**Background**

University and process-development labs grow bacteria and yeast in small batches before they scale up. They need a benchtop glass fermenter of the 2 L class, complete with its control unit. It must run unattended overnight, and one technician must be able to open, wash and sterilise it.

**Goals**

- Grow 1.4 L of culture, with room above it for foam.
- Stir at any speed up to 800 rpm.
- Aerate at 0.5 to 2 L/min, set and read at the front.
- Hold 25 to 60 °C, and warm a full batch from 20 to 37 °C within 30 minutes.
- Dose three liquids, each at up to 10 mL/min.
- Measure pH, dissolved oxygen, temperature and foam; allow sterile inoculation and sampling.
- Open for cleaning without tools.

**Constraints**

- Everything that touches the culture bears steam at 121 °C for 30 minutes, run after run.
- The part that is sterilised fits an autoclave chamber 250 mm across and 650 mm deep, and weighs under 10 kg empty.
- Bench space: 550 mm wide, 450 mm deep, 650 mm high.
- Electrodes are the labs' own: 12 mm × 225 mm, PG13.5 thread.
- Services: 230 V through an IEC C14 lead, compressed air at 6 bar, tap water, and a drain line with a 25 mm tri-clamp flange.
- A blocked outlet must not overload the glass, even with nobody there.
- Volume: 200 a year. Cost: €4,000 for parts and labour without electrodes, and at most €5,000 for tooling.
- The maker is a laboratory instrument firm with machining, sheet metal, welding, finishing and electrical assembly. It buys glasswork, castings, mouldings, rubber, printed parts, plating and circuit boards from regular suppliers.

---

**What 1.4 litres asks of the glass**

I start with the bore. At 100 mm it holds 7.85 mL per millimetre of height, so 1.4 L with the internals in it stands about 190 mm deep. The room is 302 mm deep, and the foam probe's tip hangs 215 mm above the floor, so foam has about 25 mm before it is noticed. A wider, shorter vessel would need a larger headplate, and the autoclave already limits width and mass.

For temperature I weigh a heating blanket against a water jacket. The blanket is cheaper, but it can't cool, so it needs a cooling finger in a headplate that already has ten ports. The jacket does both. It holds 0.76 L, and warming 2.16 kg of water by 17 K takes 2.16 × 4.19 × 17 = 154 kJ. A 300 W flow heater supplies that in about 9 minutes, plus what glass and steel take up.

The glass is borosilicate with 3 mm walls, and I rate it at 0.5 bar. The jacket's flat bottom is the critical place. It is 4.5 mm thick and has 15 mm corners inside. Clamped at the end of the corner radius it sees 0.75 × 0.05 × 45² / 4.5² = 3.8 MPa; clamped right at the wall, 6.7 MPa. Both are under the 7 MPa usually allowed, but the second by only 5%, without the jacket water's own 0.03 bar or the bending of the thinner 3 mm wall. So 0.5 bar isn't shown yet: that corner has to be worked out, and thickened if it fails.

Tightening the lid must not strain the glass. Its lip hangs between two steel rings, on a 1 mm EPDM cushion and under a 5 mm silicone O-ring. Four bolts pull the rings onto 3 mm spacers, which leave the O-ring 4 mm of height: a 20% squeeze, whatever the bolt torque. The headplate then closes metal to metal on the upper ring with four knurled nuts. At 0.4 N m each nut pulls 400 / (0.2 × 5) = 400 N, together 1,600 N against about 430 N from 0.4 bar. The headplate is 8 mm thick, and 14 mm only across the 100 mm centre where the ports are; 14 mm all over would add 0.6 kg.

**Turning a shaft through a sterile lid**

A magnetic drive from below needs no shaft seal, but it would pull across 13 mm of glass and jacket water and need a bearing in the broth. I drive from the top, so the motor lifts off before sterilising.

Two six-blade turbines of 45 mm stir. With a power number of 5, each takes 5 × 1000 × 13.3³ × 0.045⁵ = 2.2 W at 800 rpm, so both need 0.05 N m. The 60 W servo gives 0.2 N m. Turbines of 33 mm would pass on a fifth of that power at the same speed. Four baffles stop the vortex. They hang from notches in the flange ring, so they stay behind when the lid rises, and the nearest tube, the foam probe, clears them by about 3 mm.

The lower turbine hangs on a 12 mm shaft, 261 mm below the middle of the lower bearing. One newton there moves it about 0.044 mm, or 23 N/mm. With an effective 0.22 kg at that point for shaft, turbines and carried water, √(23,000 / 0.22) = 323 rad/s, about 3,100 rpm. That is far above running speed.

The shaft seal is a bought dry-running carbon and ceramic pair. It will pass a little in time, so a weep hole between seal and bearings shows it and leads it away. The motor's column drops over a spigot. Two pointed pins find two of six funnels at any angle, a guide screw in a slot takes the reaction torque, and a winged key holds the column down.

Apart from the bought stainless set screws on the shaft and the electrodes, everything the culture touches is 316L, borosilicate, silicone, EPDM, PTFE or part of the bought shaft seal. The stand and column are 304. Sparger, foam probe, harvest tube and condenser pass through glands. In each an O-ring seals the tube, and the gland wedges a PEEK olive on it, so depth can be set. The electrodes get PG13.5 ports with 12.4 mm holes.

**Air, doses and the cost limit**

A mass flow controller would set the air by itself, but it costs several hundred euros. I make a needle valve with a glass float tube, scaled from 0.3 to 3 L/min. The needle should pass about 2.3 L/min at four turns and stops at six. The house air is first regulated to 0.3 bar.

Each dosing pump has two rollers and a 210° track, so one roller always closes the tube. Per turn the 2 mm bore moves at most 2π × 13.6 × 3.14 = 268 mm³. At 60 rpm that is 16 mL/min, less what the rollers displace; I expect 14. Moulded pump bodies and covers would need two tools, and I expect those to exceed the €5,000. At 600 sets a year I mill acetal and polycarbonate plate instead, with inside corners that a cutter can reach.

**Water and mains in one tower**

The tower is 215 mm wide and 300 mm deep. Water fittings, circulator and heater sit at the bottom, under a splash guard 170 mm above the bench. Mains terminals, supply and PLC sit above it, behind a side hatch, with the servo drive just below them. Leaks run out through holes in the floor.

To cool, a valve lets in tap water reduced to 0.3 bar, and the surplus leaves by the drain. A check valve there keeps the jacket from siphoning empty. Relief valves open at 0.4 bar, one in the headplate, one on the water manifold and one at the heater's outlet.

The cabinet is 1.5 mm 304, laser-cut, bent with one 1.5 mm radius, welded and brushed. Holes stay clear of the bends. Its press-in nuts are hardened, since 304 is too hard for plain ones. Support ring, flange ring and headplate are turned from laser-cut blanks, and the headplate's ports are then milled. Hubs, glands and housings are turned from bar; sparger, harvest and feed tubes are bent. The vessel is made on a glass lathe, so I keep its corners round. Motors, PLC, displays, water and relief valves, heater, bearings and seal are bought.

**Putting it together**

The rods join the base and support rings. Cushion, glass, O-ring and flange ring follow, and then the welded baffle cage. Shaft and bearings go into their housing, which is screwed to the headplate together with the seal housing and its ceramic seat; the seal's turning half, stop ring, turbines and tubes come next. The lid goes on, then the electrodes, and last the motor with its column. The tower is welded, fitted from outside and through its open back, wired and plumbed, and tested for earth and leaks.

**Check against the brief**

- Culture 1.4 L: met, about 25 mm under the foam probe with the air off. If gas swells it by more than 13%, the probe has to be raised.
- 800 rpm: the drive is set for 1,000 rpm, and the turbines leave 0.15 N m for seal and bearings. The seal's dry friction has to be worked out before this is met.
- Air 0.5 to 2 L/min: to be tested with the user's filter in line.
- 25 to 60 °C: to be tested, above all cooling with warm tap water. Warm-up in 30 minutes: met by calculation, about 15 minutes even if all 8.8 kg of stand, glass and lid take up heat as glass does.
- Dosing 10 mL/min: 14 expected, to be tested. Running time sets the dose, so it drifts as the tube wears.
- Measuring, inoculation and sampling: met, with two electrode ports, a thermowell, a foam probe, a septum and a harvest tube.
- Opening without tools: met, with a winged key and four knurled nuts at 0.4 N m. The lid must rise 320 mm, so under a shelf the vessel has to be pulled forward.
- Unattended overnight: not shown; a full night's run is to be tested.
- Steam at 121 °C: materials chosen for it; seal life to be tested.
- Autoclave chamber: met, about 201 mm across and 547 mm high without the motor and before the lab's own filters.
- Under 10 kg: about 4.3 kg of stand and glass and at most 4.5 kg of lid, so 8.8 kg; to be weighed.
- Bench space: met, 487 × 355 × 576 mm with the air knob fully open, before the user's hoses and plugs.
- Electrodes and services: met, with 12.4 mm holes, PG13.5 threads, a C14 inlet, a 10 bar regulator, a water reducer and a 25 mm ferrule.
- Blocked outlet: on the air side 0.4 bar while the regulator works, and by calculation 0.45 bar if it fails open; met only once the glass is shown to bear 0.5. In the jacket the circulator's own head adds at the inlet, so that is to be tested. The manifold's relief valve doesn't feel that head, which can crack the jacket, so a second one for 0.4 bar sits at the heater's outlet. It has to stay shut in normal running, which is to be tested while cooling, when tap water at up to 0.3 bar can leave the circulator only 0.1 bar. If it opens, the water reducer has to be set lower. Whether the valves can pass the tap's full flow if that reducer fails also has to be worked out.
- Cost: not costed, nor is the tooling; both have to be priced before release. The hand-set flowmeter, the milled pumps and the bought controls serve it.

The headplate's relief valve is sized for a failed air regulator. If that fails open while the exhaust is blocked, four turns of the needle pass about 15 L/min and all six about 15 × 6 / 4 = 23 L/min. A valve for 10 L/min would let the glass burst, and a wet exhaust filter can go unnoticed all night. The needle's gap at six turns is π/4 × (1.2² − 1.005²) = 0.34 mm², and even without losses 6 bar drives no more than about 28 L/min through it. So the valve passes 30 L/min at 0.45 bar, for which its 4 mm seat has to open by about 0.25 mm. Before release this is to be tested with 6 bar at the needle and all six turns open, on a steel dummy in place of the glass.

design.py (build123d, millimetres) builds the pieces and their assembly, and ends with product, the parts list, where each made piece names the folder of its shop programs. Its other words: bodies: what moves as one, the first standing still; joins: how the copies of a body hold; joints: a tree, each at 0 in the pose drawn; stops: copies that meet at the end of a range; followers: pushed along until they touch; springs: their two ends; order: each copy with the way it comes from, and how far; show: about six seconds of the product at work; beside: lies by the product; pushed: stays until it is moved on; yearly: how many are made in a year; spec: the ratings, loads, sizes and flows of such a product; harnesses: wires and cables with their ends, holds and runs, cut to length; fills: oil, gas, sand, potting or vacuum in a vessel, not drawn. Part 1 of 4:

FILE: design.py
"""Benchtop fermenter: a jacketed 2 L glass vessel with a top drive, and its control tower."""

from math import atan2, cos, degrees, radians, sin, sqrt, tan

from build123d import *


UP = (Align.CENTER, Align.CENTER, Align.MIN)
CUT = Mode.SUBTRACT
EDGE, EDGE_BREAK = 0.5, 0.3  # chamfers on edges that a hand meets: turned ones, and milled or cut ones
PITCH = {3: 0.5, 4: 0.7, 5: 0.8, 6: 1}  # metric coarse threads
CLEAR = {3: 3.4, 4: 4.5, 5: 5.5, 6: 6.6}  # their clearance holes
SINK, SUNK = {3: 7.1, 4: 9.4}, 0.2  # countersinks, and how far the heads lie under the face
G18, G18_PITCH, G18_CORE = 9.73, 0.907, 8.8  # G1/8 pipe thread

# Stand and flange. On the vessel, angles named _AT go round its axis from +x.
BASE_D, BASE_HOLE, BASE_T = 194, 134, 4
BOLT_R, ROD_AT, STUD_AT = 76, (102, 222, 342), (58, 148, 238, 328)
ROD_D, ROD_STUD, ROD_TAP = 8, 8, 10
RING_D, RING_GAP = 164, 3
SUPPORT_Z, SUPPORT_T, SUPPORT_BORE = 308, 11, 128
SEAT_D, SEAT_Z, CUSHION_T = 139, 3.3, 1  # the ledge that carries the glass on rubber
SUPPORT_GAP = 18  # lets the jacket's nipples pass
STUD_SINK_D, STUD_SINK = 9.5, 5.2
FLANGE_Z, FLANGE_T, FLANGE_BORE = SUPPORT_Z + SUPPORT_T + RING_GAP, 9, 100.5
CORD, GROOVE_W, GROOVE_R, GROOVE_H = 3, 4.2, 56.2, 2.4  # the headplate's O-ring is stretched 2% and stays in its groove
GLASS_CORD, GLASS_GROOVE_R, GLASS_GROOVE_W, GLASS_GROOVE_H = 5, 54.8, 6.6, 3.2  # a thick, soft O-ring at the bore's edge takes up the lip's tolerance
NUT_D, NUT_H, NUT_THREAD = 15, 17, 8

# Vessel
BORE, WALL, JACKET_D = 100, 3, 126
GLASS_Z, FLOOR_Z, SHOULDER_Z, CORNER = 6, 19, 304, 12
NECK_WALL, SHOULDER_T, FLOOR_T, JACKET_FLOOR_T = 7, 4, 4, 4.5
LIP_D, LIP_T, LIP_Z = 137, 9, FLANGE_Z - 0.8
NIPPLE_AT, NIPPLE_Z = 80, (48, 290)  # GL14 jacket nipples
NIPPLE_D, NIPPLE_PITCH, NIPPLE_BORE, NIPPLE_R, NIPPLE_THREAD = 14, 2.5, 8, 84, 10
BAFFLE_AT, BAFFLE_Z, BAFFLE_L, BAFFLE_W, BLADE_T = 17.5, 66, 253, 9, 1.5
LUG_Z, LUG_H, LUG_R, LUG_NECK = 327, 3, 52.3, 2.5  # the baffles hang in notches of the flange ring, clear of every tube and probe
NOTCH_W, NOTCH_R, SCALLOP_W, SCALLOP_R, SCALLOP_H = 3, 53, 6, 45.5, 5.5
BAND_R, BAND_T, BAND_H, BAND_ARC, BAND_FREE = 50.04, 0.8, 10, 340, 26  # the open bands spring against the glass

# Headplate
LID_Z, LID_T, LID_BOSS_D, LID_BOSS_H = FLANGE_Z + FLANGE_T + 8, 8, 100, 6
LID_UNDER = -LID_T - LID_BOSS_H
PORT_R = 39
TUBE_PORTS = {"sparger": -22, "condenser": 165, "foam": 207, "harvest": 236}
PROBE_PORTS = {"feed": 58, "ph": 92, "oxygen": 130}
TUBE_D, VENT_D, TUBE_WALL, TUBE_PLAY, TUBE_BEND = 6, 8, 1, 0.2, 12
LEAD_IN, LEAD_IN_L = 0.5, 1.6  # 17 degrees (ISO 3601-2): a tube's tip starts inside its O-ring, which it squeezes by 0.4
PORT_TUBE = {name: VENT_D if name == "condenser" else TUBE_D for name in TUBE_PORTS}
GLAND_M, GLAND_TAP, GLAND_THREAD, GLAND_SEAT, POCKET_W, POCKET_H = 14, 8, 6.5, 9.5, 1.6, 2.6  # M14 x 1 over an O-ring of 2 cord
GLAND_D, AIR_GLAND_D, GLAND_NECK, GLAND_H, GLAND_NOSE = 18, 23, 8, 19, 7.5
KEY_PIN_D, KEY_PIN_SPAN, KEY_PIN_DEEP = 2.5, 13, 4  # a pin key tightens glands and septum screw from above
OLIVE_FOOT, OLIVE_WEDGE, OLIVE_H, OLIVE_SLOPE = 1.5, 3.6, 4, 0.75  # the glands wedge a plastic olive onto the tube
WELL_AT, SEPTUM_AT, RELIEF_AT, RELIEF_R = 36, 14, 186, 44
SEPTUM_M, SEPTUM_T, SEPTUM_SQUEEZE, RELIEF_M, RELIEF_BORE, RELIEF_GAP, SMALL_SEAT = 12, 3, 0.6, 10, 4, 1.2, 11.5  # M12 x 1 and M10 x 1
PG, PG_PITCH, PG_CORE, PG_TAP, PG_SEAT, PG_HOLE = 20.4, 1.41, 19, 9.3, 11.5, 12.4  # PG13.5 for 12 mm electrodes
PG_NOSE, PROBE_D, PROBE_L, PROBE_H, PROBE_COLLAR = 9.5, 12, 225, 44, 3
PROBE_GRIP_D, PROBE_GRIP_H = 17, 30  # the electrodes' nuts stand above their neighbours, where fingers reach them
GROUND_AT, GROUND_D, GROUND_L = 85, 4, 19  # socket in the rim for the 4 mm plug that closes the foam probe's circuit
HANDLE_AT, HANDLE_R, FOOT_L, FOOT_W, FOOT_H, FOOT_SCREWS = (25, 205), 73, 44, 12, 10, 14
HANDLE_D, HANDLE_SPAN, HANDLE_SUNK, HANDLE_RISE, HANDLE_LEAN, HANDLE_SWEEP, HANDLE_ARM, HANDLE_CORNER = 5, 32, 6, 4, 30, 30, 5, 8

# Tubes in the headplate
SPARGER_Z, SPARGER_TOP, SPARGER_R, SPARGER_ARC, SPARGER_HOLES, SPARGER_HOLE = 72, 374, 16, 280, 8, 1
HARVEST_Z, HARVEST_KNEE, HARVEST_R, HARVEST_ARC, HARVEST_TIP, HARVEST_AT = 24, 363, 30, 75, 5, 190
WELL_Z, WELL_TOP, PLUG_H, PLUG_SPIGOT = 120, 362, 2, 2
FOAM_Z, FOAM_TOP = 234, 372
AIR_HEAD_D, AIR_HEAD_H, AIR_HEAD_BORE, AIR_RING_Z, AIR_SCREW_Z, AIR_NOZZLE_Z = 15, 28, 18, 10, 4.5, 23
NOZZLE_D, NOZZLE_L, NOZZLE_BARB, NOZZLE_BORE, NOZZLE_SUNK, NOZZLE_ROOT_D, NOZZLE_ROOT_L = 4, 23, 4.8, 2, 2.5, 5, 8  # for hose of 4 bore
FEED_D, FEED_WALL, FEED_R, FEED_DOWN, FEED_UP, FEED_ARC, FEED_BEND, FEED_TIP = 3, 0.5, 3, 105, 44, 20, 10, 10
FEED_THREAD, FEED_NECK, FEED_GRIP_H, FEED_CUP = 5.8, 2, 40, 11  # the plug's grip stands above its neighbours
SHELL_D, SHELL_WALL, SHELL_Z, SHELL_L, CAP_H, CAP_SPIGOT = 14, 0.9, 415, 94, 4, 2
VENT_Z, VENT_TOP, SPOUT_SUNK, SPOUT_KNEE, SPOUT_R, SPOUT_ARC, SPOUT_TIP = 322, SHELL_Z + SHELL_L + CAP_H, 5, 8, 40, 28, 6
STUB_D, STUB_L, STUB_BORE, STUB_HOLE, VENT_PLUG_L = 7, 13, 3, 5, 7
STUBS = ((195, 85), (110, 78), (275, 85))  # water in, water out, plug: angle, height on the shell
DIVIDER_D, DIVIDER_L, DIVIDER_AT = 2, 80, (150, 330)  # they send the water down and up again, but for what slips past them

# Shaft cartridge
HOUSING_D, REGISTER_D, HOUSING_PLAY, HOUSING_RING_Z, HOUSING_RING_D, HOUSING_RING_W = 34, 32, 0.06, -11, 30.9, 2.7
HOUSING_BOLT_R, HOUSING_BOLT_AT, HOUSING_TAP, HOUSING_SINK_D, HOUSING_SINK = 21, (50, 170, 300), 8.5, 7.5, 6  # uneven, so that the drive faces one way only
WEEP_AT, WEEP_Z, WEEP_D = 111, 7.3, 2.5  # what passes the seal shows here, and stays out of the bearings
LOWER_D, LOWER_H, LOWER_FLOOR, CHAMBER_D = 52, 20, 10, 26
SEAL_D, SEAL_Z, SEAL_H, SEAL_HEAD_D, SEAL_HEAD_H = 23, -1, 6.6, 22, 15  # dry-running seal for a 12 mm shaft, at its working length
STOP_RING_H = 10
STOP_RING_Z = LID_Z + SEAL_Z - SEAL_HEAD_H - STOP_RING_H
UPPER_Z, UPPER_D, UPPER_H, UPPER_STUD = LID_Z + LOWER_H, 54, 24, 9.5
NECK_D, NECK_H, SPIGOT_D, SPIGOT_H, SPIGOT_BORE = 32, 34, 27, 69, 21
LOCK_GROOVE_D, LOCK_GROOVE_W = 25.5, 6
SPIGOT_PLAY, SPIGOT_LEAD, WAIST_D, WAIST_Z = 0.08, 3, 26.2, (49, 64)  # taper and waist let the column start askew
BEARING_D, JOURNAL, BEARING_W, BEARING_LAND, JOURNAL_FIT, JOURNAL_RELIEF = 22, 10, 6, 19, 0.005, 9.7  # 6900, sealed and stainless, on k5
BEARING_Z = (LID_Z + LOWER_FLOOR, 402)
SPACER_L = BEARING_Z[1] - BEARING_Z[0] - BEARING_W
CLIP_Z, CLIP_GROOVE, CLIP_W = BEARING_Z[1] + BEARING_W, 9.6, 1.1  # DIN 471 10 x 1
BEARING_SHOULDER = CLIP_Z + 0.1 - UPPER_Z
SHAFT_D, SHAFT_Z, SHAFT_TOP, FLAT, FLAT_L = 12, 86, 428, 0.5, 10
TURBINE_Z, TURBINE_D, DISC_D, TURBINE_HUB_D, TURBINE_HUB_H, TURBINE_SCREW_Z = (90, 152), 45, 34, 21, 14, 9.5
BLADE_L, BLADE_H = 11, 9

# Drive
HUB_D, HUB_H, HUB_HEAD, MOTOR_HUB_TOP, MOTOR_HUB_BORE, MOTOR_HUB_SCREW = 19, 16, 13, 486, 23, 12
DRIVE_PIN_D, DRIVE_PIN_R, DRIVE_PIN_IN, DRIVE_PIN_OUT, DRIVE_PIN_POINT, DRIVE_PIN_FIT = 3, 5.5, 8, 11, 0.4, 0.03  # two pointed pins find the hub's six funnels at any angle
FUNNELS, FUNNEL_HOLE, FUNNEL_DEEP, FUNNEL_D, FUNNEL_ANGLE = 6, 3.3, 11, 6.4, 60
COLUMN_Z, COLUMN_D, COLUMN_H, COLUMN_BORE, COLLAR_D, COLLAR_H = UPPER_Z + NECK_H, 32, 89, 25, 36, 17
COLUMN_SPIGOT_D, COLUMN_SPIGOT_H = 29, 3
WINDOW_AT, WINDOW_W, WINDOW_Z, WINDOW_H = 244, 12, 18, 27
KEY_Z, BOSS_D, BOSS_R, BOSS_L = COLLAR_H / 2, 14, 16.5, 10.5
KEY_STEM, KEY_NECK, KEY_L, KEY_D, KEY_T = 15.5, 2, 31, 24, 6
GUIDE_Z, GUIDE_R, GUIDE_D, GUIDE_H, GUIDE_STEM, GUIDE_SLOT, GUIDE_BOSS_D, GUIDE_BOSS_L = 30, 19.2, 11, 7.5, 8.8, 4.2, 8, 4.6
GUIDE_SLOT_Z, SOCKET_L = NECK_H + GUIDE_Z - 6, SPIGOT_H - NECK_H + 1
SLIT_AT, SLIT_W, SLIT_H = 256, 6, 13  # in the spigot, behind the window
MOUNT_W, MOUNT_T, MOUNT_CORNER, MOUNT_SINK_D, MOUNT_SINK = 46, 9, 11, 6, 3.2
MOTOR_Z = COLUMN_Z + COLUMN_H + MOUNT_T
MOTOR_W, MOTOR_L, MOTOR_BOLTS, MOTOR_PILOT, MOTOR_SHAFT, MOTOR_SHAFT_L = 40, 76, 46, 30, 8, 25

# Cabinet, measured from its front left corner on the bench
TOWER = Pos(175, -110, 0)
WIDTH, DEPTH, BOTTOM, CREASE, TOP, LEAN = 215, 300, 18, 340, 528, 5
SHEET, BEND_R, UPSTAND, DOWNSTAND, RETURN = 1.5, 1.5, 103, 458, 20
FRONT_LINE = [(0, BOTTOM), (0, CREASE), ((TOP - CREASE) * tan(radians(LEAN)), TOP), (DEPTH, TOP), (DEPTH, DOWNSTAND)]
FLOOR_LINE = [(DEPTH, UPSTAND), (DEPTH, BOTTOM), (SHEET, BOTTOM)]
SIDE_LINE = [(0, DEPTH / 2), (0, DEPTH - SHEET), (RETURN, DEPTH - SHEET)]
CLINCH_HOLE, STANDOFF_HOLE = {3: 4.2, 4: 5.4, 6: 8.7}, {3: 4.2, 4: 7.1}
FEET = [(x, y) for x in (14, WIDTH - 14) for y in (16, DEPTH - 32)]
COVER_SCREWS = [(x, z) for x in (12.5, WIDTH - 12.5) for z in (120, 280, 440)]
FAN_AT, FAN_W, FAN_T, FAN_HOLES, FAN_BORE = (68, 395), 80, 25, 71.5, 76
VENT_W, VENT_PITCH, INTAKE_Z, INTAKE_L, INTAKE_ROWS = 4, 8, 215, 60, 8
LEAK_HOLES, LEAK_HOLE = [(x, y) for x in (40, WIDTH - 40) for y in (50, DEPTH - 25)], 6  # a leak runs out under the cabinet
INLET_AT, INLET_CUT, EARTH_AT = (120, 490), (47.5, 27.5), (175, 490)  # IEC C14 with switch and a fuse of T3.15 A
LOCK_WASHER, RING_LUG, EARTH_NUT_H = 0.8, 0.8, 3.2  # washer, lug and nut, twice: the inlet's earth has a nut of its own
EARTH_STACK = [SHEET + k * (LOCK_WASHER + RING_LUG + EARTH_NUT_H) for k in (0, 1)]
SCREEN_AT, SCREEN_SIZE, SCREEN_CUT, SCREEN_VIEW, SCREEN_DEEP = (WIDTH / 2, 101), (135, 116), (123, 104), (104, 80), 35
METER_AT, METER_SIZE, METER_CUT, METER_VIEW, METER_DEEP = (155, 268), (70, 79), (62, 71), (50, 40), 45
BLANK_AT, BLANK_SIZE, BLANK_SCREWS, BACKING_AT, BACKING_SIZE = (42, 73), (34, 50), [(15, 50), (15, 102)], (36, 75), (56, 66)
LOOM_AT, LOOM_HOLE, LOOM_D, RETURN_AT, RETURN_HOLE = (120, 271), 16, 8, (200, 250), 10
UNION_AT, DRAIN_AT, VALVE_AT, AIR_AT, BULKHEAD_M = (75, 83), (30, 107), (95, 80), (180, 85), 14
HEATER_AT, HEATER_SCREWS, CIRCULATOR_AT, CIRCULATOR_SCREWS = (130, 232), 56, (155, 105), 56
HATCH_AT, HATCH_CUT, HATCH_LAP = (160, 400), (210, 190), 16  # in the left side, facing the terminals
GUARD_Z, GUARD_W, GUARD_Y = 170, 172, (2, 295)  # all water joints lie under the splash guard, all mains terminals over it
LEDGE_W, LEDGE_H, LEDGE_Y, LEDGE_SCREW = 34, 15, (5, 290), 27
LEDGE_HOLES = [(14, 30), (14, 95)]  # for hose and wires; the right ledge is the left one, turned round

# The bought inlet's two-pole switch; depths count from the rocker's pivot
SWITCH_X, SWITCH_Z, SWITCH_W, SWITCH_L, SWITCH_PLAY = 14, 2, 13, 19.2, 0.1
ROCKER_W, ROCKER_L, ROCKER_T, ROCKER_TILT, PIVOT_D, PIVOT_L = 12.6, 16.4, 6, 9, 1.6, 0.8
POLE_PITCH, POLE_W, STEM_W, STEM_L, PLUNGER_W, PLUNGER_L, PLUNGER_STROKE = 7, 4.6, 4, 11, 2.4, 7, 0.7
CLICK_WIRE, CLICK_D, CLICK_FREE, CLICK_COILS = 0.3, 2.2, 8, 12  # a spring in each stem drives its plunger over centre
CONTACT_W, CONTACT_L, CONTACT_T, CONTACT_TILT = 4, 18.8, 0.5, 15  # the plunger tips the blade on its knife edge
EAR_GAP, EAR_W, EAR_H = 5.9, 1.6, 4  # by these the stem tears a welded contact open
KNIFE_DEEP, KNIFE_T, FIXED_CONTACT_Y, POLE_DEEP = 13, 0.8, 7.5, 17
PLUNGER_TIP = (KNIFE_DEEP * cos(radians(CONTACT_TILT)) - CONTACT_T - PLUNGER_W / 2) / cos(radians(ROCKER_TILT + CONTACT_TILT)) + PLUNGER_W / 2
CLICK_FITTED = PLUNGER_TIP - PLUNGER_L

# Dosing pumps, about the rotor's axis
PUMPS = [(37.5, 137.5 + 70.5 * k) for k in range(3)]
PUMP_W, PUMP_H, PUMP_T, PUMP_OFF, PUMP_FLOOR = 64, 61, 14, 7, 3
PUMP_SCREWS = [(PUMP_OFF + x, y) for x in (-27, 27) for y in (-25.5, 25.5)]
PUMP_LEFT = PUMP_OFF - PUMP_W / 2
FIELD, FIELD_H = [(-22, 17), (-12, 27), (21, 27), (31, 17)], 1
FIELD_OUTLINE = FIELD[::-1] + [(x, -y) for x, y in FIELD]
PLATE_AT, PLATE_SIZE, PLATE_T = (PUMPS[1][0] + PUMP_OFF + 0.5, PUMPS[1][1] + 1.5), (69, 205), 3
GEARBOX_D, GEARBOX_L, GEARBOX_BOSS, GEARBOX_RING, PUMP_SHAFT, CAN_D, CAN_L, TERMINAL_SPAN = 37, 24, 12, 31, 6, 34.5, 30.8, 22
GEARBOX_SCREWS = [(PUMP_OFF + GEARBOX_RING / 2 * cos(radians(a)), GEARBOX_RING / 2 * sin(radians(a))) for a in (0, 120, 240)]
HOSE_D, HOSE_WALL, HOSE_Z, WRAP, STOP_D, STOP_L, STOP_FROM = 4, 1, 10, 210, 6, 3, 17.5  # silicone tube 2 x 4
ROLLER_R, ROLLER_D, ROLLER_L, PIN_D, PIN_HEAD_D, PIN_HEAD_H = 10.5, 7, 5.5, 3, 4.5, 0.8
TRACK_R = ROLLER_R + ROLLER_D / 2 + 0.8 * 2 * HOSE_WALL
CHANNEL_W, CHANNEL_Z, STOP_HOLE = 3.7, HOSE_Z - HOSE_D / 2, 7
ROTOR_Z, ROTOR_D, ROTOR_T, ROTOR_HUB_D, ROTOR_H, ROTOR_SCREW_Z = 3.3, 28, 3.7, 13, 10.2, 7
PANE_W, PANE_H, PANE_T, TAB_X, TAB_H, TAB_NOTCH = 34, 37, 5, 23, 24, 2
TAB_UNDERCUT = 2.5  # a fingernail gets under the tab
MAGNETS, MAGNET_D, MAGNET_H, KEEPER_L = [(x, y) for x in (-13.5, 13.5) for y in (-15.5, 15.5)], 3, 2, 8
HUB_CAP_D, HUB_CAP_H, HUB_CAP_SPIGOT = 11, 2, 9

# Air flowmeter
FLOW_X, FLOW_Z, FLOW_OUT = 155, 72, 9
VALVE_D, VALVE_L, VALVE_STUD, VALVE_PORT, ORIFICE, VALVE_SEAT, VALVE_THREAD, VALVE_GLAND, VALVE_GLAND_D = 16, 30, 9, -3, 1.2, 6.5, 10.5, 17, 6.5
VALVE_MOUTH, VALVE_MOUTH_D, VALVE_STOP_Z, VALVE_STOP_R = 24, 7.5, 25.5, 7.4  # a screw from below stops the needle while its O-ring is still in the bore
NEEDLE_PITCH, NEEDLE_TIP, NEEDLE_TAPER, NEEDLE_L, NEEDLE_D, NEEDLE_RING = 0.5, 3.3, 0.065, 41, 6.4, 19  # about 0.55 L/min a turn at 0.3 bar
NEEDLE_TURNS, NEEDLE_NECK_D = 6, 4.4
NEEDLE_NECK = (VALVE_STOP_Z - 1.5 - NEEDLE_TURNS * NEEDLE_PITCH, VALVE_STOP_Z + 2)
KNOB_D, KNOB_H, KNOB_Z = 15.5, 8, VALVE_L + 1
SOCKET_D, SOCKET_SEAT, SOCKET_H, SOCKET_BORE, SOCKET_DEEP, PASSAGE_D, PASSAGE_OFF = 12, 6, 13, 9.4, 5, 2, 1.2
FLOW_HEAD_Z, FLOW_HEAD_H, FLOW_NOZZLE_Z, FLOW_SCREW_Z, FLOW_SPACER = 174, 18, 10, 14, 4
FLOW_SLOT = 5  # for the head's screw: it sets the squeeze on the tube's O-rings
SIGHT_D, SIGHT_BORES, SIGHT_GAP, TICKS, TICK_PITCH, TICK_W, TICK_H, FLOAT_D = 9, (4.05, 4.95), 1.2, 21, 4, 0.8, 0.15, 4  # the ticks span 0.3 to 3 L/min
SIGHT_Z = FLOW_Z + SOCKET_SEAT + SOCKET_H - SOCKET_DEEP + SIGHT_GAP
SIGHT_L = FLOW_HEAD_Z + SOCKET_DEEP - SIGHT_GAP - SIGHT_Z

# Water fittings
UNION_STEPS, UNION_STUD, UNION_THREAD, UNION_TIP, UNION_BORE, UNION_WIDE = ((18, 3), (11, 8), (15, 20), (11, 38)), 10, 49, 54, 3, 28
UNION_PORT, UNION_NUT_D, UNION_NUT_Z, UNION_NUT_H, UNION_NUT_TAP, LINE_D = -2.5, 13, 42, 12, 8, 6  # for tube 6 x 4
UNION_NECK_D, UNION_BARB, UNION_BARB_L = 4.4, (5.2, 3.8), 3
FERRULE_D, FERRULE_EDGE, FERRULE_BACK, FERRULE_GROOVE, FERRULE_BEAD = 25, 3.6, 20, 20.2, 1.6  # tri-clamp 25
DRAIN_D, DRAIN_L, DRAIN_STUD, DRAIN_BORE = 16, 22, 8.5, 5
CHECK_D, CHECK_L = 6, 10  # a sprung check valve in the drain keeps the jacket full
UNION_FLATS, DRAIN_FLATS = (13, 14, 14), (14, 8, 10)  # for a spanner: size, middle, length
BLOCK_W, BLOCK_FRONT, BLOCK_BACK, COLD_Y, PORT_TAP = 25, -15, 35, 18, 8

# Electrical chassis: places are depth and height
CHASSIS_AT, CHASSIS_SIZE, CHASSIS_T, CHASSIS_GAP = (180, 324), (204, 300), 2, 8
CHASSIS_SCREWS = [(y, z) for y in (87, 274) for z in (182, 322)] + [(150, 467)]
RAIL_AT, RAIL_L, RAIL_H, RAIL_SCREWS = (180, 410), 200, 7.5, 120
PLC_Y, SUPPLY_Y, TERMINAL_Y, TERMINAL_W, RELAY_W = 135, 215, 249, 16, 13  # air passes on both sides of the supply
RELAY_Y = TERMINAL_Y + (TERMINAL_W + RELAY_W) / 2
DRIVE_AT, DRIVE_SCREWS = (240, 241), 118
BOARD_AT, BOARD_SIZE, BOARD_HOLES, BOARD_T, BOARD_CORNER, BOARD_GAP = (158, 258), (100, 70), (90, 60), 1.6, 2, 6

# Faces of the cabinet; x and y on the upright ones are width or depth, and height, on the level ones width and depth
FRONT = Plane((0, 0, 0), (1, 0, 0), (0, -1, 0))
SLOPE = Plane((0, 0, CREASE), (1, 0, 0), (0, -cos(radians(LEAN)), sin(radians(LEAN))))
REAR = FRONT.offset(-DEPTH)
LEFT = Plane((0, 0, 0), (0, 1, 0), (1, 0, 0))
RIGHT = LEFT.offset(WIDTH)
FLOOR = Plane.XY.offset(BOTTOM + SHEET)
GUARD = Plane.XY.offset(GUARD_Z)
CHASSIS = RIGHT.offset(-CHASSIS_GAP - CHASSIS_T)


# Features that many pieces share

def rod(d, z0, z1, mode=Mode.ADD):
    with Locations((0, 0, z0)):
        Cylinder(d / 2, z1 - z0, align=UP, mode=mode)


def bore(d, z0, z1):
    rod(d, z0, z1, CUT)


def cone(d0, d1, z0, z1, mode=Mode.ADD):
    with Locations((0, 0, z0)):
        Cone(d0 / 2, d1 / 2, z1 - z0, align=UP, mode=mode)


def block(w, h, z0, z1, at=(0, 0), mode=Mode.ADD):
    with Locations((*at, z0)):
        Box(w, h, z1 - z0, align=UP, mode=mode)


def bevel(piece, d, z, size=EDGE):
    """Chamfers the round edge of that diameter and height."""
    rims = piece.edges().filter_by(GeomType.CIRCLE)
    chamfer([e for e in rims if abs(2 * e.radius - d) < 0.01 and abs(e.arc_center.Z - z) < 0.01], size)


def taper_end(d):
    """The lead-in at z = 0 of a tube that is pushed through an O-ring; its edges are polished round."""
    with BuildSketch(Plane.XZ) as wedge:
        Polygon((d / 2 - LEAD_IN, 0), (d / 2 + LEAD_IN, 0), (d / 2 + LEAD_IN, 2 * LEAD_IN_L), align=None)
    revolve(wedge.sketch, Axis.Z, mode=CUT)


def root(d, pitch):
    """Just under a thread's core."""
    return round(d - 1.4 * pitch, 1)


def stud(d, pitch, shoulder, tip):
    """An outside thread with its relief and chamfer."""
    length, core = abs(tip - shoulder), root(d, pitch)
    with Locations(Pos(0, 0, shoulder) * Rot(180 * (tip < shoulder), 0, 0)):
        rod(core, 0, length)
        rod(d, max(2 * pitch, 1.5), length - (d - core) / 2)
        cone(d, core, length - (d - core) / 2, length)


def tapped(d, mouth, end, pitch=None):
    """A blind thread, and the core hole two pitches beyond it."""
    pitch = pitch or PITCH[d]
    bore(d, *sorted((mouth, end)))
    bore(d - pitch, *sorted((mouth, end + (2 * pitch if end > mouth else -2 * pitch))))


def spanner_flats(size, z, length):
    for side in (-1, 1):
        block(size, 2 * size, z - length / 2, z + length / 2, (side * size, 0), CUT)


def radial(angle, z, r=0):
    """A place on a round piece's side, with z pointing outward and y up."""
    return Rot(0, 0, angle) * Plane((r, 0, z), (0, 1, 0), (1, 0, 0)).location


def around(r, angle, z=0):
    return Rot(0, 0, angle) * Pos(r, 0, z)


def pair(at, dx=0, dy=0):
    return [(at[0] - dx / 2, at[1] - dy / 2), (at[0] + dx / 2, at[1] + dy / 2)]


def corners(at, dx, dy):
    return [(at[0] + i * dx / 2, at[1] + j * dy / 2) for i in (-1, 1) for j in (-1, 1)]


def pierce(face, places, d):
    """Holes through the sheet at one face of the cabinet."""
    with Locations(*[face.location * Pos(*at) for at in places]):
        bore(d, -2.2 * SHEET, 2.2 * SHEET)


def window(face, at, size):
    with Locations(face.location):
        block(*size, -2 * SHEET, 2 * SHEET, at, CUT)


def sleeve(d, hole, length):
    with BuildPart() as piece:
        rod(d, 0, length)
        bore(hole, 0, length)
    return piece.part


def bent(moves, d, wall=0):
    """Rod or tube from the origin along +z, first bend toward +x: (feed), (angle, radius) or ("turn", angle)."""
    frame, path = Location(), []
    for move in moves:
        if move[0] == "turn":
            frame *= Rot(0, 0, move[1])
        elif len(move) == 1:
            path.append(Edge.make_line(frame.position, (frame := frame * Pos(0, 0, move[0])).position))
        else:
            half = Pos(move[1], 0, 0) * Rot(0, move[0] / 2, 0) * Pos(-move[1], 0, 0)
            path.append(Edge.make_three_point_arc(frame.position, (frame * half).position, (frame := frame * half * half).position))
    with BuildPart() as piece:
        with BuildSketch():
            Circle(d / 2)
            if wall:
                Circle(d / 2 - wall, mode=CUT)
        sweep(path=Wire(path))
    return piece.part


def folded(line, plane, length):
    """Sheet whose outside follows the line, with the metal on its right."""
    with BuildPart() as piece:
        with BuildSketch(plane):
            with BuildLine():
                FilletPolyline(*line, radius=BEND_R + SHEET)
                offset(amount=SHEET, side=Side.RIGHT)
            make_face()
        extrude(amount=length, dir=plane.z_dir)
    return piece.part


def deburred(sheet, size):
    """The sheet with the edges of its outline and slots broken; size 0 leaves them as cut."""
    across = sheet.edges().filter_by(lambda e: abs(e.length - SHEET) < 0.001)
    cuts = sheet.faces().filter_by(lambda f: any(e in across for e in f.edges()))
    rims = [e for e in cuts.edges() if e not in across and not e.is_closed]
    return sheet.chamfer(size, None, rims) if size else sheet


# Stand and vessel

def make_base_ring():
    with BuildPart() as ring:
        rod(BASE_D, 0, BASE_T)
        bore(BASE_HOLE, 0, BASE_T)
        with Locations(*[around(BOLT_R, a) * Rot(180, 0, 0) for a in ROD_AT]):
            CounterSinkHole(CLEAR[4] / 2, SINK[4] / 2, counter_sink_angle=90)
    return ring.part


def make_stand_rod():
    length = SUPPORT_Z - BASE_T
    with BuildPart() as piece:
        rod(ROD_D, 0, length)
        stud(5, PITCH[5], length, length + ROD_STUD)
        tapped(4, 0, ROD_TAP)
    return piece.part


def make_support_ring():
    with BuildPart() as ring:
        rod(RING_D, 0, SUPPORT_T)
        for z in (0, SUPPORT_T):
            bevel(ring, RING_D, z)
        bore(SUPPORT_BORE, 0, SUPPORT_T)
        bore(SEAT_D, SEAT_Z, SUPPORT_T)
        with Locations(*[around(BOLT_R, a) for a in ROD_AT]):
            bore(5, 0, SUPPORT_T)
        with Locations(*[around(BOLT_R, a) for a in STUD_AT]):
            bore(CLEAR[5], 0, SUPPORT_T)
            bore(STUD_SINK_D, 0, STUD_SINK)
        with Locations(around(BOLT_R, NIPPLE_AT)):
            block(40, SUPPORT_GAP, 0, SUPPORT_T, mode=CUT)
    return ring.part


def make_cushion():
    with BuildPart() as cushion:
        with BuildSketch():
            Circle(SEAT_D / 2 - 0.3)
            Circle(SUPPORT_BORE / 2, mode=CUT)
            with Locations(around(BOLT_R, NIPPLE_AT)):
                Rectangle(40, SUPPORT_GAP, mode=CUT)
        extrude(amount=CUSHION_T)
    return cushion.part


def vessel_lines(lip=LIP_Z):
    """Outside, culture room and jacket room as [r, z, corner radius]."""
    r, j, under = BORE / 2, JACKET_D / 2, LIP_Z - LIP_T
    outside = [[0, GLASS_Z], [j, GLASS_Z, CORNER + 6], [j, SHOULDER_Z, 2.9], [r + NECK_WALL, SHOULDER_Z, 3],
               [r + NECK_WALL, under, 3], [LIP_D / 2, under, 1], [LIP_D / 2, lip, 1], [0, lip]]
    room = [[0, FLOOR_Z], [r, FLOOR_Z, CORNER], [r, lip + 2, 1], [0, lip + 2]]
    low, high, floor = GLASS_Z + JACKET_FLOOR_T, SHOULDER_Z - SHOULDER_T, FLOOR_Z - FLOOR_T
    jacket = [[0, low], [j - WALL, low, CORNER + 3], [j - WALL, high, 3], [r + WALL, high, 3], [r + WALL, floor, CORNER + WALL], [0, floor]]
    return outside, room, jacket


def make_vessel():
    with BuildPart() as vessel:
        for line, mode in zip(vessel_lines(), (Mode.ADD, CUT, CUT)):
            with BuildSketch(Plane.XZ):
                with BuildLine():
                    wall = FilletPolyline(*[tuple(p[:2]) for p in line], radius=[p[2] for p in line[1:-1]])
                    Line(wall @ 0, wall @ 1)
                make_face()
            revolve(axis=Axis.Z, mode=mode)
        with Locations(*[radial(NIPPLE_AT, z) for z in NIPPLE_Z]):
            rod(NIPPLE_D, JACKET_D / 2 - WALL, NIPPLE_R)
            bore(NIPPLE_BORE, JACKET_D / 2 - WALL - 1, NIPPLE_R)
    return vessel.part


def make_flange_ring():
    with BuildPart() as ring:
        rod(RING_D, 0, FLANGE_T)
        for z in (0, FLANGE_T):
            bevel(ring, RING_D, z)
        bore(FLANGE_BORE, 0, FLANGE_T)
        bevel(ring, FLANGE_BORE, FLANGE_T)
        with BuildSketch():
            Circle(GLASS_GROOVE_R + GLASS_GROOVE_W / 2)
            Circle(GLASS_GROOVE_R - GLASS_GROOVE_W / 2, mode=CUT)
        extrude(amount=GLASS_GROOVE_H, mode=CUT)
        with BuildSketch(Plane.XY.offset(FLANGE_T)):
            with PolarLocations(NOTCH_R - 2 * NOTCH_W, 4, BAFFLE_AT):
                SlotOverall(4 * NOTCH_W, NOTCH_W)
        extrude(amount=LUG_Z - FLANGE_Z - FLANGE_T, mode=CUT)
        with Locations(*[around(BOLT_R, a) for a in STUD_AT]):
            bore(5, 0, FLANGE_T)
    return ring.part


def make_hand_nut():  # knurled
    with BuildPart() as nut:
        rod(NUT_D, 0, NUT_H)
        for z in (0, NUT_H):
            bevel(nut, NUT_D, z, 0.8)
        bore(5, 0, NUT_H)
        bore(CLEAR[5], 0, NUT_H - NUT_THREAD)
    return nut.part


def make_baffle():  # x is the distance from the vessel's axis, y the height
    outer, top = BAND_R - BAND_T, BAFFLE_Z + BAFFLE_L
    inner, neck = outer - BAFFLE_W, outer - LUG_NECK
    with BuildPart() as baffle:
        with BuildSketch():
            Polygon((inner, BAFFLE_Z), (outer, BAFFLE_Z), (outer, LUG_Z), (LUG_R, LUG_Z), (LUG_R, LUG_Z + LUG_H), (neck, LUG_Z + LUG_H),
                    (neck, LUG_Z - LUG_H), (inner, top), align=None)
        extrude(amount=BLADE_T)
    return baffle.part


def make_baffle_band():
    with BuildPart() as band:
        with BuildSketch(Plane.XZ):
            with Locations((BAND_R - BAND_T / 2, BAND_H / 2)):
                Rectangle(BAND_T, BAND_H)
        revolve(axis=Axis.Z, revolution_arc=BAND_ARC)
    return band.part


# Headplate and what it carries

def make_headplate():
    with BuildPart() as lid:
        rod(RING_D, -LID_T, 0)
        rod(LID_BOSS_D, LID_UNDER, -LID_T)
        bore(HOUSING_D, LID_UNDER, 0)
        for d, z in ((RING_D, 0), (RING_D, -LID_T), (LID_BOSS_D, LID_UNDER)):
            bevel(lid, d, z)
        bevel(lid, HOUSING_D, 0, 0.8)
        with Locations(*HOUSING_BOLTS):
            tapped(4, 0, -HOUSING_TAP)
        with BuildSketch(Plane.XY.offset(LID_UNDER)):  # room for the baffles' lugs
            with PolarLocations(SCALLOP_R + SCALLOP_W, 4, BAFFLE_AT):
                SlotOverall(2 * SCALLOP_W, SCALLOP_W)
        extrude(amount=SCALLOP_H, mode=CUT)
        with BuildSketch(Plane.XY.offset(-LID_T)):
            Circle(GROOVE_R + GROOVE_W / 2)
            Circle(GROOVE_R - GROOVE_W / 2, mode=CUT)
        extrude(amount=GROOVE_H, mode=CUT)
        for name, tube in PORT_TUBE.items():
            with Locations(around(PORT_R, TUBE_PORTS[name])):
                bore(GLAND_M, -GLAND_TAP, 0)
                bore(GLAND_M - 1, -GLAND_SEAT, 0)
                bore(tube + 2 * POCKET_W, -GLAND_SEAT - POCKET_H, 0)
                bore(tube + TUBE_PLAY, LID_UNDER, 0)
        with Locations(*[around(PORT_R, a) for a in PROBE_PORTS.values()]):
            bore(PG, -PG_TAP, 0)
            bore(PG_CORE, -PG_SEAT, 0)
            bore(PG_HOLE, LID_UNDER, 0)
        for place, d, passage in SMALL_PORTS:
            with Locations(place):
                bore(d, -GLAND_TAP, 0)
                bore(d - 1, -SMALL_SEAT, 0)
                bore(passage, LID_UNDER, 0)
        with Locations(around(PORT_R, WELL_AT)):
            bore(TUBE_D + TUBE_PLAY, LID_UNDER, 0)
        with Locations(*[around(BOLT_R, a) for a in STUD_AT]):
            bore(CLEAR[5], -LID_T, 0)
        with Locations(*HANDLE_SCREWS):
            CounterSinkHole(CLEAR[4] / 2, SINK[4] / 2, LID_T, 90)
        with Locations(GROUND):
            bore(GROUND_D, -GROUND_L, 0)
    return lid.part


HOUSING_BOLTS = [around(HOUSING_BOLT_R, a) for a in HOUSING_BOLT_AT]
SMALL_PORTS = [(around(PORT_R, SEPTUM_AT), SEPTUM_M, TUBE_D + TUBE_PLAY), (around(RELIEF_R, RELIEF_AT), RELIEF_M, RELIEF_BORE)]
KEY_PINS = pair((0, 0), KEY_PIN_SPAN)
GROUND = radial(GROUND_AT, -LID_T / 2, RING_D / 2)
HANDLE_SCREWS = [around(HANDLE_R, a, -LID_T) * Pos(*p) * Rot(180, 0, 0) for a in HANDLE_AT for p in pair((0, 0), dy=FOOT_SCREWS)]
HANDLE_LEG = [(HANDLE_SUNK + HANDLE_RISE,), (HANDLE_LEAN, HANDLE_SWEEP), (HANDLE_ARM,)]
HANDLE_PATH = [*HANDLE_LEG, ("turn", 90), (90, HANDLE_CORNER), (HANDLE_SPAN - 2 * HANDLE_CORNER,), (90, HANDLE_CORNER), ("turn", -90), *HANDLE_LEG[::-1]]
SPARGER_REACH = sqrt(PORT_R**2 - SPARGER_R**2)  # from the down pipe to where the ring begins
SPARGER_PATH = [(SPARGER_TOP - SPARGER_Z - TUBE_BEND,), (90, TUBE_BEND), (SPARGER_REACH - TUBE_BEND,), ("turn", 90), (SPARGER_ARC, SPARGER_R)]
SPARGER_RING = Pos(SPARGER_REACH, SPARGER_R, SPARGER_TOP - SPARGER_Z)
SPARGER_JETS = [SPARGER_RING * around(SPARGER_R, SPARGER_ARC * (k + 0.5) / SPARGER_HOLES - 90) for k in range(SPARGER_HOLES)]
HARVEST_PATH = [(HARVEST_KNEE - HARVEST_Z,), (HARVEST_ARC, HARVEST_R), (HARVEST_TIP,)]
SPOUT_PATH = [(SPOUT_SUNK + SPOUT_KNEE,), (SPOUT_ARC, SPOUT_R), (SPOUT_TIP,)]
FEED_PATH = [(FEED_DOWN + FEED_UP,), (FEED_ARC, FEED_BEND), (FEED_TIP,)]


def make_handle():
    return bent(HANDLE_PATH, HANDLE_D)


def make_handle_foot():
    with BuildPart() as foot:
        with BuildSketch():
            SlotOverall(FOOT_L, FOOT_W)
        extrude(amount=FOOT_H)
        with Locations(*pair((0, 0), HANDLE_SPAN)):
            bore(HANDLE_D + 0.1, FOOT_H - HANDLE_SUNK, FOOT_H)
        with Locations(*pair((0, 0), FOOT_SCREWS)):
            bore(4, 0, FOOT_H)
    return foot.part


def make_sparger():
    with BuildPart() as sparger:
        add(bent(SPARGER_PATH, TUBE_D, TUBE_WALL))
        taper_end(TUBE_D)
        with Locations(*SPARGER_JETS):  # they point down, so that the ring drains
            bore(SPARGER_HOLE, 0, TUBE_D)
    return sparger.part


def make_harvest_tube():
    with BuildPart() as tube:
        add(bent(HARVEST_PATH, TUBE_D, TUBE_WALL))
        taper_end(TUBE_D)
    return tube.part


def make_exhaust_tube():  # it carries the condenser and lets drops run back against the gas; one size all along
    length = VENT_TOP - VENT_Z
    with BuildPart() as tube:
        add(sleeve(VENT_D, VENT_D - 2 * TUBE_WALL, length))
        taper_end(VENT_D)
        bore(TUBE_D + TUBE_PLAY, length - SPOUT_SUNK, length)
    return tube.part


def make_spout():
    return bent(SPOUT_PATH, TUBE_D, TUBE_WALL)


def make_feed_tube():
    return bent(FEED_PATH, FEED_D, FEED_WALL)


def make_thermowell():
    return sleeve(TUBE_D, TUBE_D - 2 * TUBE_WALL, WELL_TOP - WELL_Z)


def make_tube_plug():
    with BuildPart() as plug:
        rod(TUBE_D - 0.1, -PLUG_H, 0)
        bevel(plug, TUBE_D - 0.1, -PLUG_H)
        rod(TUBE_D - 2 * TUBE_WALL - 0.2, 0, PLUG_SPIGOT)
    return plug.part


def port_screw(head, thread, nose, passage):
    """Knurled, with a thread of pitch 1 and holes for the pin key."""
    core = root(thread, 1)
    with BuildPart() as piece:
        rod(head, GLAND_NECK, GLAND_H)
        rod(thread, -GLAND_THREAD, GLAND_NECK)
        rod(core, -nose, 0)
        cone(core, thread, -GLAND_THREAD - (thread - core) / 2, -GLAND_THREAD)
        for z in (GLAND_NECK, GLAND_H):
            bevel(piece, head, z)
        bore(passage, -nose, GLAND_H)
        with Locations(*KEY_PINS):
            bore(KEY_PIN_D, GLAND_H - KEY_PIN_DEEP, GLAND_H)
    return piece.part


def make_gland(head=GLAND_D, tube=TUBE_D):  # its cone shuts the olive on the tube, and presses it down over the O-ring's pocket
    foot = OLIVE_FOOT - GLAND_SEAT
    with BuildPart() as gland:
        add(port_screw(head, GLAND_M, GLAND_NOSE, tube + TUBE_PLAY))
        cone(tube + OLIVE_WEDGE, tube + TUBE_PLAY, foot, foot + (OLIVE_WEDGE - TUBE_PLAY) / OLIVE_SLOPE, CUT)
    return gland.part


def make_septum_screw():  # the culture is inoculated through it with a needle
    return port_screw(GLAND_D, SEPTUM_M, SMALL_SEAT - SEPTUM_T + SEPTUM_SQUEEZE, TUBE_D + TUBE_PLAY)


def make_air_gland():
    return make_gland(AIR_GLAND_D)


def make_condenser_gland():
    return make_gland(tube=VENT_D)


def make_air_head():
    with BuildPart() as head:
        rod(AIR_HEAD_D, 0, AIR_HEAD_H)
        bevel(head, AIR_HEAD_D, AIR_HEAD_H, 1.5)
        bore(TUBE_D + TUBE_PLAY, 0, AIR_HEAD_BORE)
        bore(3, 0, AIR_NOZZLE_Z + 1.5)
        bore(TUBE_D + 2 * POCKET_W, AIR_RING_Z - POCKET_H / 2, AIR_RING_Z + POCKET_H / 2)
        with Locations(radial(0, AIR_SCREW_Z)):
            bore(3, 0, AIR_HEAD_D)
        with Locations(radial(0, AIR_NOZZLE_Z)):
            bore(NOZZLE_BORE, 0, AIR_HEAD_D)
            bore(NOZZLE_ROOT_D + 0.1, AIR_HEAD_D / 2 - NOZZLE_SUNK, AIR_HEAD_D)
    return head.part


def make_nozzle():  # one shape serves sparger and flowmeter
    with BuildPart() as nozzle:
        rod(NOZZLE_ROOT_D, 0, NOZZLE_ROOT_L)
        rod(NOZZLE_D, 0, NOZZLE_L - 5)
        cone(NOZZLE_BARB, NOZZLE_D - 0.4, NOZZLE_L - 5, NOZZLE_L)
        bore(NOZZLE_BORE, 0, NOZZLE_L)
    return nozzle.part


def make_feed_plug():  # PG13.5, knurled, for three dosing lines
    with BuildPart() as plug:
        rod(PROBE_GRIP_D, FEED_NECK, FEED_GRIP_H)
        rod(PG, 1 - FEED_THREAD, FEED_NECK)
        cone(PG_CORE - 1, PG, -FEED_THREAD, 1 - FEED_THREAD)
        rod(PG_CORE - 1, -PG_NOSE, 0)
        rod(PROBE_D, LID_UNDER, 0)
        for d, z in ((PROBE_GRIP_D, FEED_GRIP_H), (PROBE_D, LID_UNDER)):
            bevel(plug, d, z)
        bore(FEED_CUP, FEED_NECK, FEED_GRIP_H)
        with PolarLocations(FEED_R, 3):
            bore(FEED_D + 0.1, LID_UNDER, FEED_NECK)
    return plug.part


def make_condenser_shell():
    with BuildPart() as shell:
        add(sleeve(SHELL_D, SHELL_D - 2 * SHELL_WALL, SHELL_L))
        with Locations(*[radial(*s) for s in STUBS]):
            bore(STUB_HOLE, 0, SHELL_D)
    return shell.part


def make_condenser_cap():
    with BuildPart() as cap:
        rod(SHELL_D, 0, CAP_H)
        bevel(cap, SHELL_D, CAP_H, 2)
        rod(SHELL_D - 2 * SHELL_WALL - TUBE_PLAY, -CAP_SPIGOT, 0)
        bore(VENT_D + TUBE_PLAY, -CAP_SPIGOT, CAP_H)
    return cap.part


def make_divider():
    with BuildPart() as wire:
        rod(DIVIDER_D, 0, DIVIDER_L)
    return wire.part


def make_water_stub():  # for the user's cooling hose of 6 bore
    with BuildPart() as stub:
        rod(STUB_HOLE - 0.1, -SHELL_WALL, 0)
        rod(STUB_D - 1, 0, STUB_L - 4)
        cone(STUB_D, STUB_D - 1.5, STUB_L - 4, STUB_L)
        bore(STUB_BORE, -SHELL_WALL, STUB_L)
    return stub.part


def make_condenser_plug():
    with BuildPart() as plug:
        rod(STUB_HOLE - 0.1, -SHELL_WALL, 0)
        rod(STUB_D, 0, VENT_PLUG_L)
        bevel(plug, STUB_D, VENT_PLUG_L, 1)
    return plug.part


# Shaft cartridge and drive

def make_seal_housing():
    d = HOUSING_D - HOUSING_PLAY
    with BuildPart() as housing:
        rod(LOWER_D, 0, LOWER_H)
        rod(HOUSING_RING_D, LID_UNDER, 0)
        rod(d, HOUSING_RING_Z + HOUSING_RING_W / 2, 0)
        rod(d, LID_UNDER, HOUSING_RING_Z - HOUSING_RING_W / 2)
        bevel(housing, LOWER_D, LOWER_H)
        bevel(housing, d, LID_UNDER)
        bore(REGISTER_D, LOWER_FLOOR, LOWER_H)
        bore(BEARING_LAND, LOWER_FLOOR - 1, LOWER_H)
        bore(SHAFT_D + 2, LID_UNDER, LOWER_H)
        bore(SEAL_D, LID_UNDER, SEAL_Z + SEAL_H)
        bore(CHAMBER_D, LID_UNDER, SEAL_Z)
        bevel(housing, SEAL_D, SEAL_Z)
        with Locations(*HOUSING_BOLTS):
            bore(CLEAR[4], 0, LOWER_H)
        with Locations(radial(WEEP_AT, WEEP_Z)):
            bore(WEEP_D, 0, LOWER_D)
    return housing.part


SLIT = Plane(radial(SLIT_AT, NECK_H + WINDOW_Z + SLIT_H / 2))

def make_bearing_housing():
    lock, d, register = NECK_H + KEY_Z, SPIGOT_D - SPIGOT_PLAY, REGISTER_D - HOUSING_PLAY
    with BuildPart() as housing:
        rod(register, -UPPER_STUD, 0)
        rod(UPPER_D, 0, UPPER_H)
        rod(NECK_D, UPPER_H, NECK_H)
        rod(d, NECK_H, lock - LOCK_GROOVE_W / 2)
        rod(LOCK_GROOVE_D, NECK_H, WAIST_Z[0])
        rod(d, lock + LOCK_GROOVE_W / 2, WAIST_Z[0])
        rod(WAIST_D, *WAIST_Z)
        rod(d, WAIST_Z[1], SPIGOT_H - SPIGOT_LEAD)
        cone(d, LOCK_GROOVE_D, SPIGOT_H - SPIGOT_LEAD, SPIGOT_H)
        for edge in ((register, -UPPER_STUD), (UPPER_D, 0), (UPPER_D, UPPER_H, 1.5)):
            bevel(housing, *edge)
        bore(BEARING_D, -UPPER_STUD, BEARING_SHOULDER)
        bore(BEARING_LAND, 0, SPIGOT_H)
        bore(SPIGOT_BORE, BEARING_SHOULDER + 2, SPIGOT_H)
        bevel(housing, BEARING_D, -UPPER_STUD)
        with Locations(*HOUSING_BOLTS):
            bore(CLEAR[4], 0, UPPER_H)
            bore(HOUSING_SINK_D, UPPER_H - HOUSING_SINK, UPPER_H)
        block(12, GUIDE_SLOT, GUIDE_SLOT_Z, SPIGOT_H, (SPIGOT_D / 2, 0), CUT)
        with BuildSketch(SLIT):
            RectangleRounded(SLIT_W, SLIT_H, 2)
        extrude(amount=SPIGOT_D, mode=CUT)
    return housing.part


SHAFT_FLATS = [*[(SHAFT_D, z + TURBINE_SCREW_Z) for z in TURBINE_Z], (JOURNAL, SHAFT_TOP - HUB_H / 2), (SHAFT_D, STOP_RING_Z + STOP_RING_H / 2)]


def make_shaft(journal=JOURNAL + JOURNAL_FIT):
    with BuildPart() as shaft:
        rod(SHAFT_D, SHAFT_Z, BEARING_Z[0])
        rod(JOURNAL_RELIEF, BEARING_Z[0], CLIP_Z)
        for z in BEARING_Z:
            rod(journal, z, z + BEARING_W)
        rod(CLIP_GROOVE, CLIP_Z, CLIP_Z + CLIP_W)
        rod(JOURNAL - 0.03, CLIP_Z + CLIP_W, SHAFT_TOP)
        bevel(shaft, SHAFT_D, SHAFT_Z, 1)
        bevel(shaft, JOURNAL - 0.03, SHAFT_TOP)
        for d, z in SHAFT_FLATS:
            block(2 * FLAT, d, z - FLAT_L / 2, z + FLAT_L / 2, (d / 2, 0), CUT)
    return shaft.part


def make_stop_ring():  # it backs the seal's spring and sets its length
    with BuildPart() as ring:
        add(sleeve(SEAL_HEAD_D, SHAFT_D + 0.03, STOP_RING_H))
        bevel(ring, SEAL_HEAD_D, 0)
        with Locations(radial(0, STOP_RING_H / 2)):
            bore(4, 0, SEAL_HEAD_D)
    return ring.part


def make_inner_spacer():
    return sleeve(JOURNAL + 3, JOURNAL + 0.2, SPACER_L)


def make_outer_spacer():
    return sleeve(BEARING_D - 0.2, BEARING_LAND, SPACER_L)


def make_turbine_hub():
    with BuildPart() as hub:
        rod(DISC_D, 0, BLADE_T)
        rod(TURBINE_HUB_D, 0, TURBINE_HUB_H)
        bevel(hub, TURBINE_HUB_D, TURBINE_HUB_H)
        bore(SHAFT_D + 0.03, 0, TURBINE_HUB_H)
        with Locations(radial(0, TURBINE_SCREW_Z)):
            bore(4, 0, TURBINE_HUB_D)
    return hub.part


def make_turbine_blade():  # x is the distance from the shaft's axis
    with BuildPart() as blade:
        block(BLADE_L, BLADE_H, 0, BLADE_T, ((TURBINE_D - BLADE_L) / 2, 0))
        block(DISC_D + 0.04, BLADE_T + 0.1, 0, BLADE_T, mode=CUT)
    return blade.part


def make_shaft_hub():  # bronze, since the pins rub in it by their play; the funnels overlap, and leave a pin no flat to land on
    with BuildPart() as hub:
        rod(HUB_D, -HUB_H, HUB_HEAD)
        bore(JOURNAL, -HUB_H, 0)
        with Locations((0, 0, HUB_HEAD)):
            with PolarLocations(DRIVE_PIN_R, FUNNELS):
                CounterSinkHole(FUNNEL_HOLE / 2, FUNNEL_D / 2, FUNNEL_DEEP, FUNNEL_ANGLE)
        with Locations(radial(0, -HUB_H / 2)):
            bore(4, 0, HUB_D)
    return hub.part


MOTOR_HUB_L = MOTOR_HUB_TOP - SHAFT_TOP - HUB_HEAD - 1
DRIVE_PINS = pair((0, 0), 2 * DRIVE_PIN_R)


def make_motor_hub():
    with BuildPart() as hub:
        rod(HUB_D, 0, MOTOR_HUB_L)
        with Locations(*DRIVE_PINS):
            bore(DRIVE_PIN_D - DRIVE_PIN_FIT, 0, DRIVE_PIN_IN + 2)
        bevel(hub, HUB_D, MOTOR_HUB_L)
        bore(MOTOR_SHAFT + 0.02, MOTOR_HUB_L - MOTOR_HUB_BORE, MOTOR_HUB_L)
        with Locations(radial(0, MOTOR_HUB_L - MOTOR_HUB_SCREW)):
            bore(4, 0, HUB_D)
    return hub.part


def make_drive_pin(d=DRIVE_PIN_D):  # hardened, so that its point lasts
    point = (d - DRIVE_PIN_POINT) / 2 / tan(radians(FUNNEL_ANGLE / 2)) - DRIVE_PIN_OUT
    with BuildPart() as pin:
        rod(d, point, DRIVE_PIN_IN)
        cone(DRIVE_PIN_POINT, d, -DRIVE_PIN_OUT, point)
        bevel(pin, d, DRIVE_PIN_IN, 0.3 + (d - DRIVE_PIN_D) / 2)
    return pin.part


def make_column(socket=SPIGOT_D):
    with BuildPart() as column:
        rod(COLLAR_D, 0, COLLAR_H)
        rod(COLUMN_D, 0, COLUMN_H)
        rod(COLUMN_SPIGOT_D - 0.1, 0, COLUMN_H + COLUMN_SPIGOT_H)
        for z in (0, COLLAR_H):
            bevel(column, COLLAR_D, z)
        bore(COLUMN_BORE, 0, COLUMN_H + COLUMN_SPIGOT_H)
        bore(socket, 0, SOCKET_L)
        cone(SPIGOT_D + 2, socket, 0, (SPIGOT_D + 2 - socket) / 2, CUT)
        with Locations(radial(0, KEY_Z)):
            bore(CLEAR[6], 0, COLLAR_D)
            bore(BOSS_D + 0.25, BOSS_R, COLLAR_D)
        with Locations(radial(0, GUIDE_Z)):
            bore(CLEAR[4], 0, COLUMN_D)
            bore(GUIDE_BOSS_D + 0.1, GUIDE_R - GUIDE_BOSS_L, COLUMN_D)
        with BuildSketch(Plane(radial(WINDOW_AT, WINDOW_Z + WINDOW_H / 2))):
            RectangleRounded(WINDOW_W, WINDOW_H, 3)
        extrude(amount=COLUMN_D, mode=CUT)
    return column.part


def make_clamp_boss():
    return sleeve(BOSS_D, 6, BOSS_L)


def make_clamp_key():  # from the dog point that bears in the housing's groove before the shoulder seats
    with BuildPart() as key:
        rod(KEY_D, KEY_STEM + KEY_NECK, KEY_L)
        bevel(key, KEY_D, KEY_L, 2)
        bevel(key, KEY_D, KEY_STEM + KEY_NECK, 4)
        rod(10, KEY_STEM, KEY_STEM + KEY_NECK)
        for side in (-1, 1):
            block(KEY_D, KEY_D, KEY_STEM + KEY_NECK - EDGE, KEY_L, (side * (KEY_D + KEY_T) / 2, 0), CUT)
        stud(6, PITCH[6], KEY_STEM, 3)
        rod(root(6, PITCH[6]), 0, 3)
    return key.part


def make_guide_boss():
    return sleeve(GUIDE_BOSS_D, 4, GUIDE_BOSS_L)
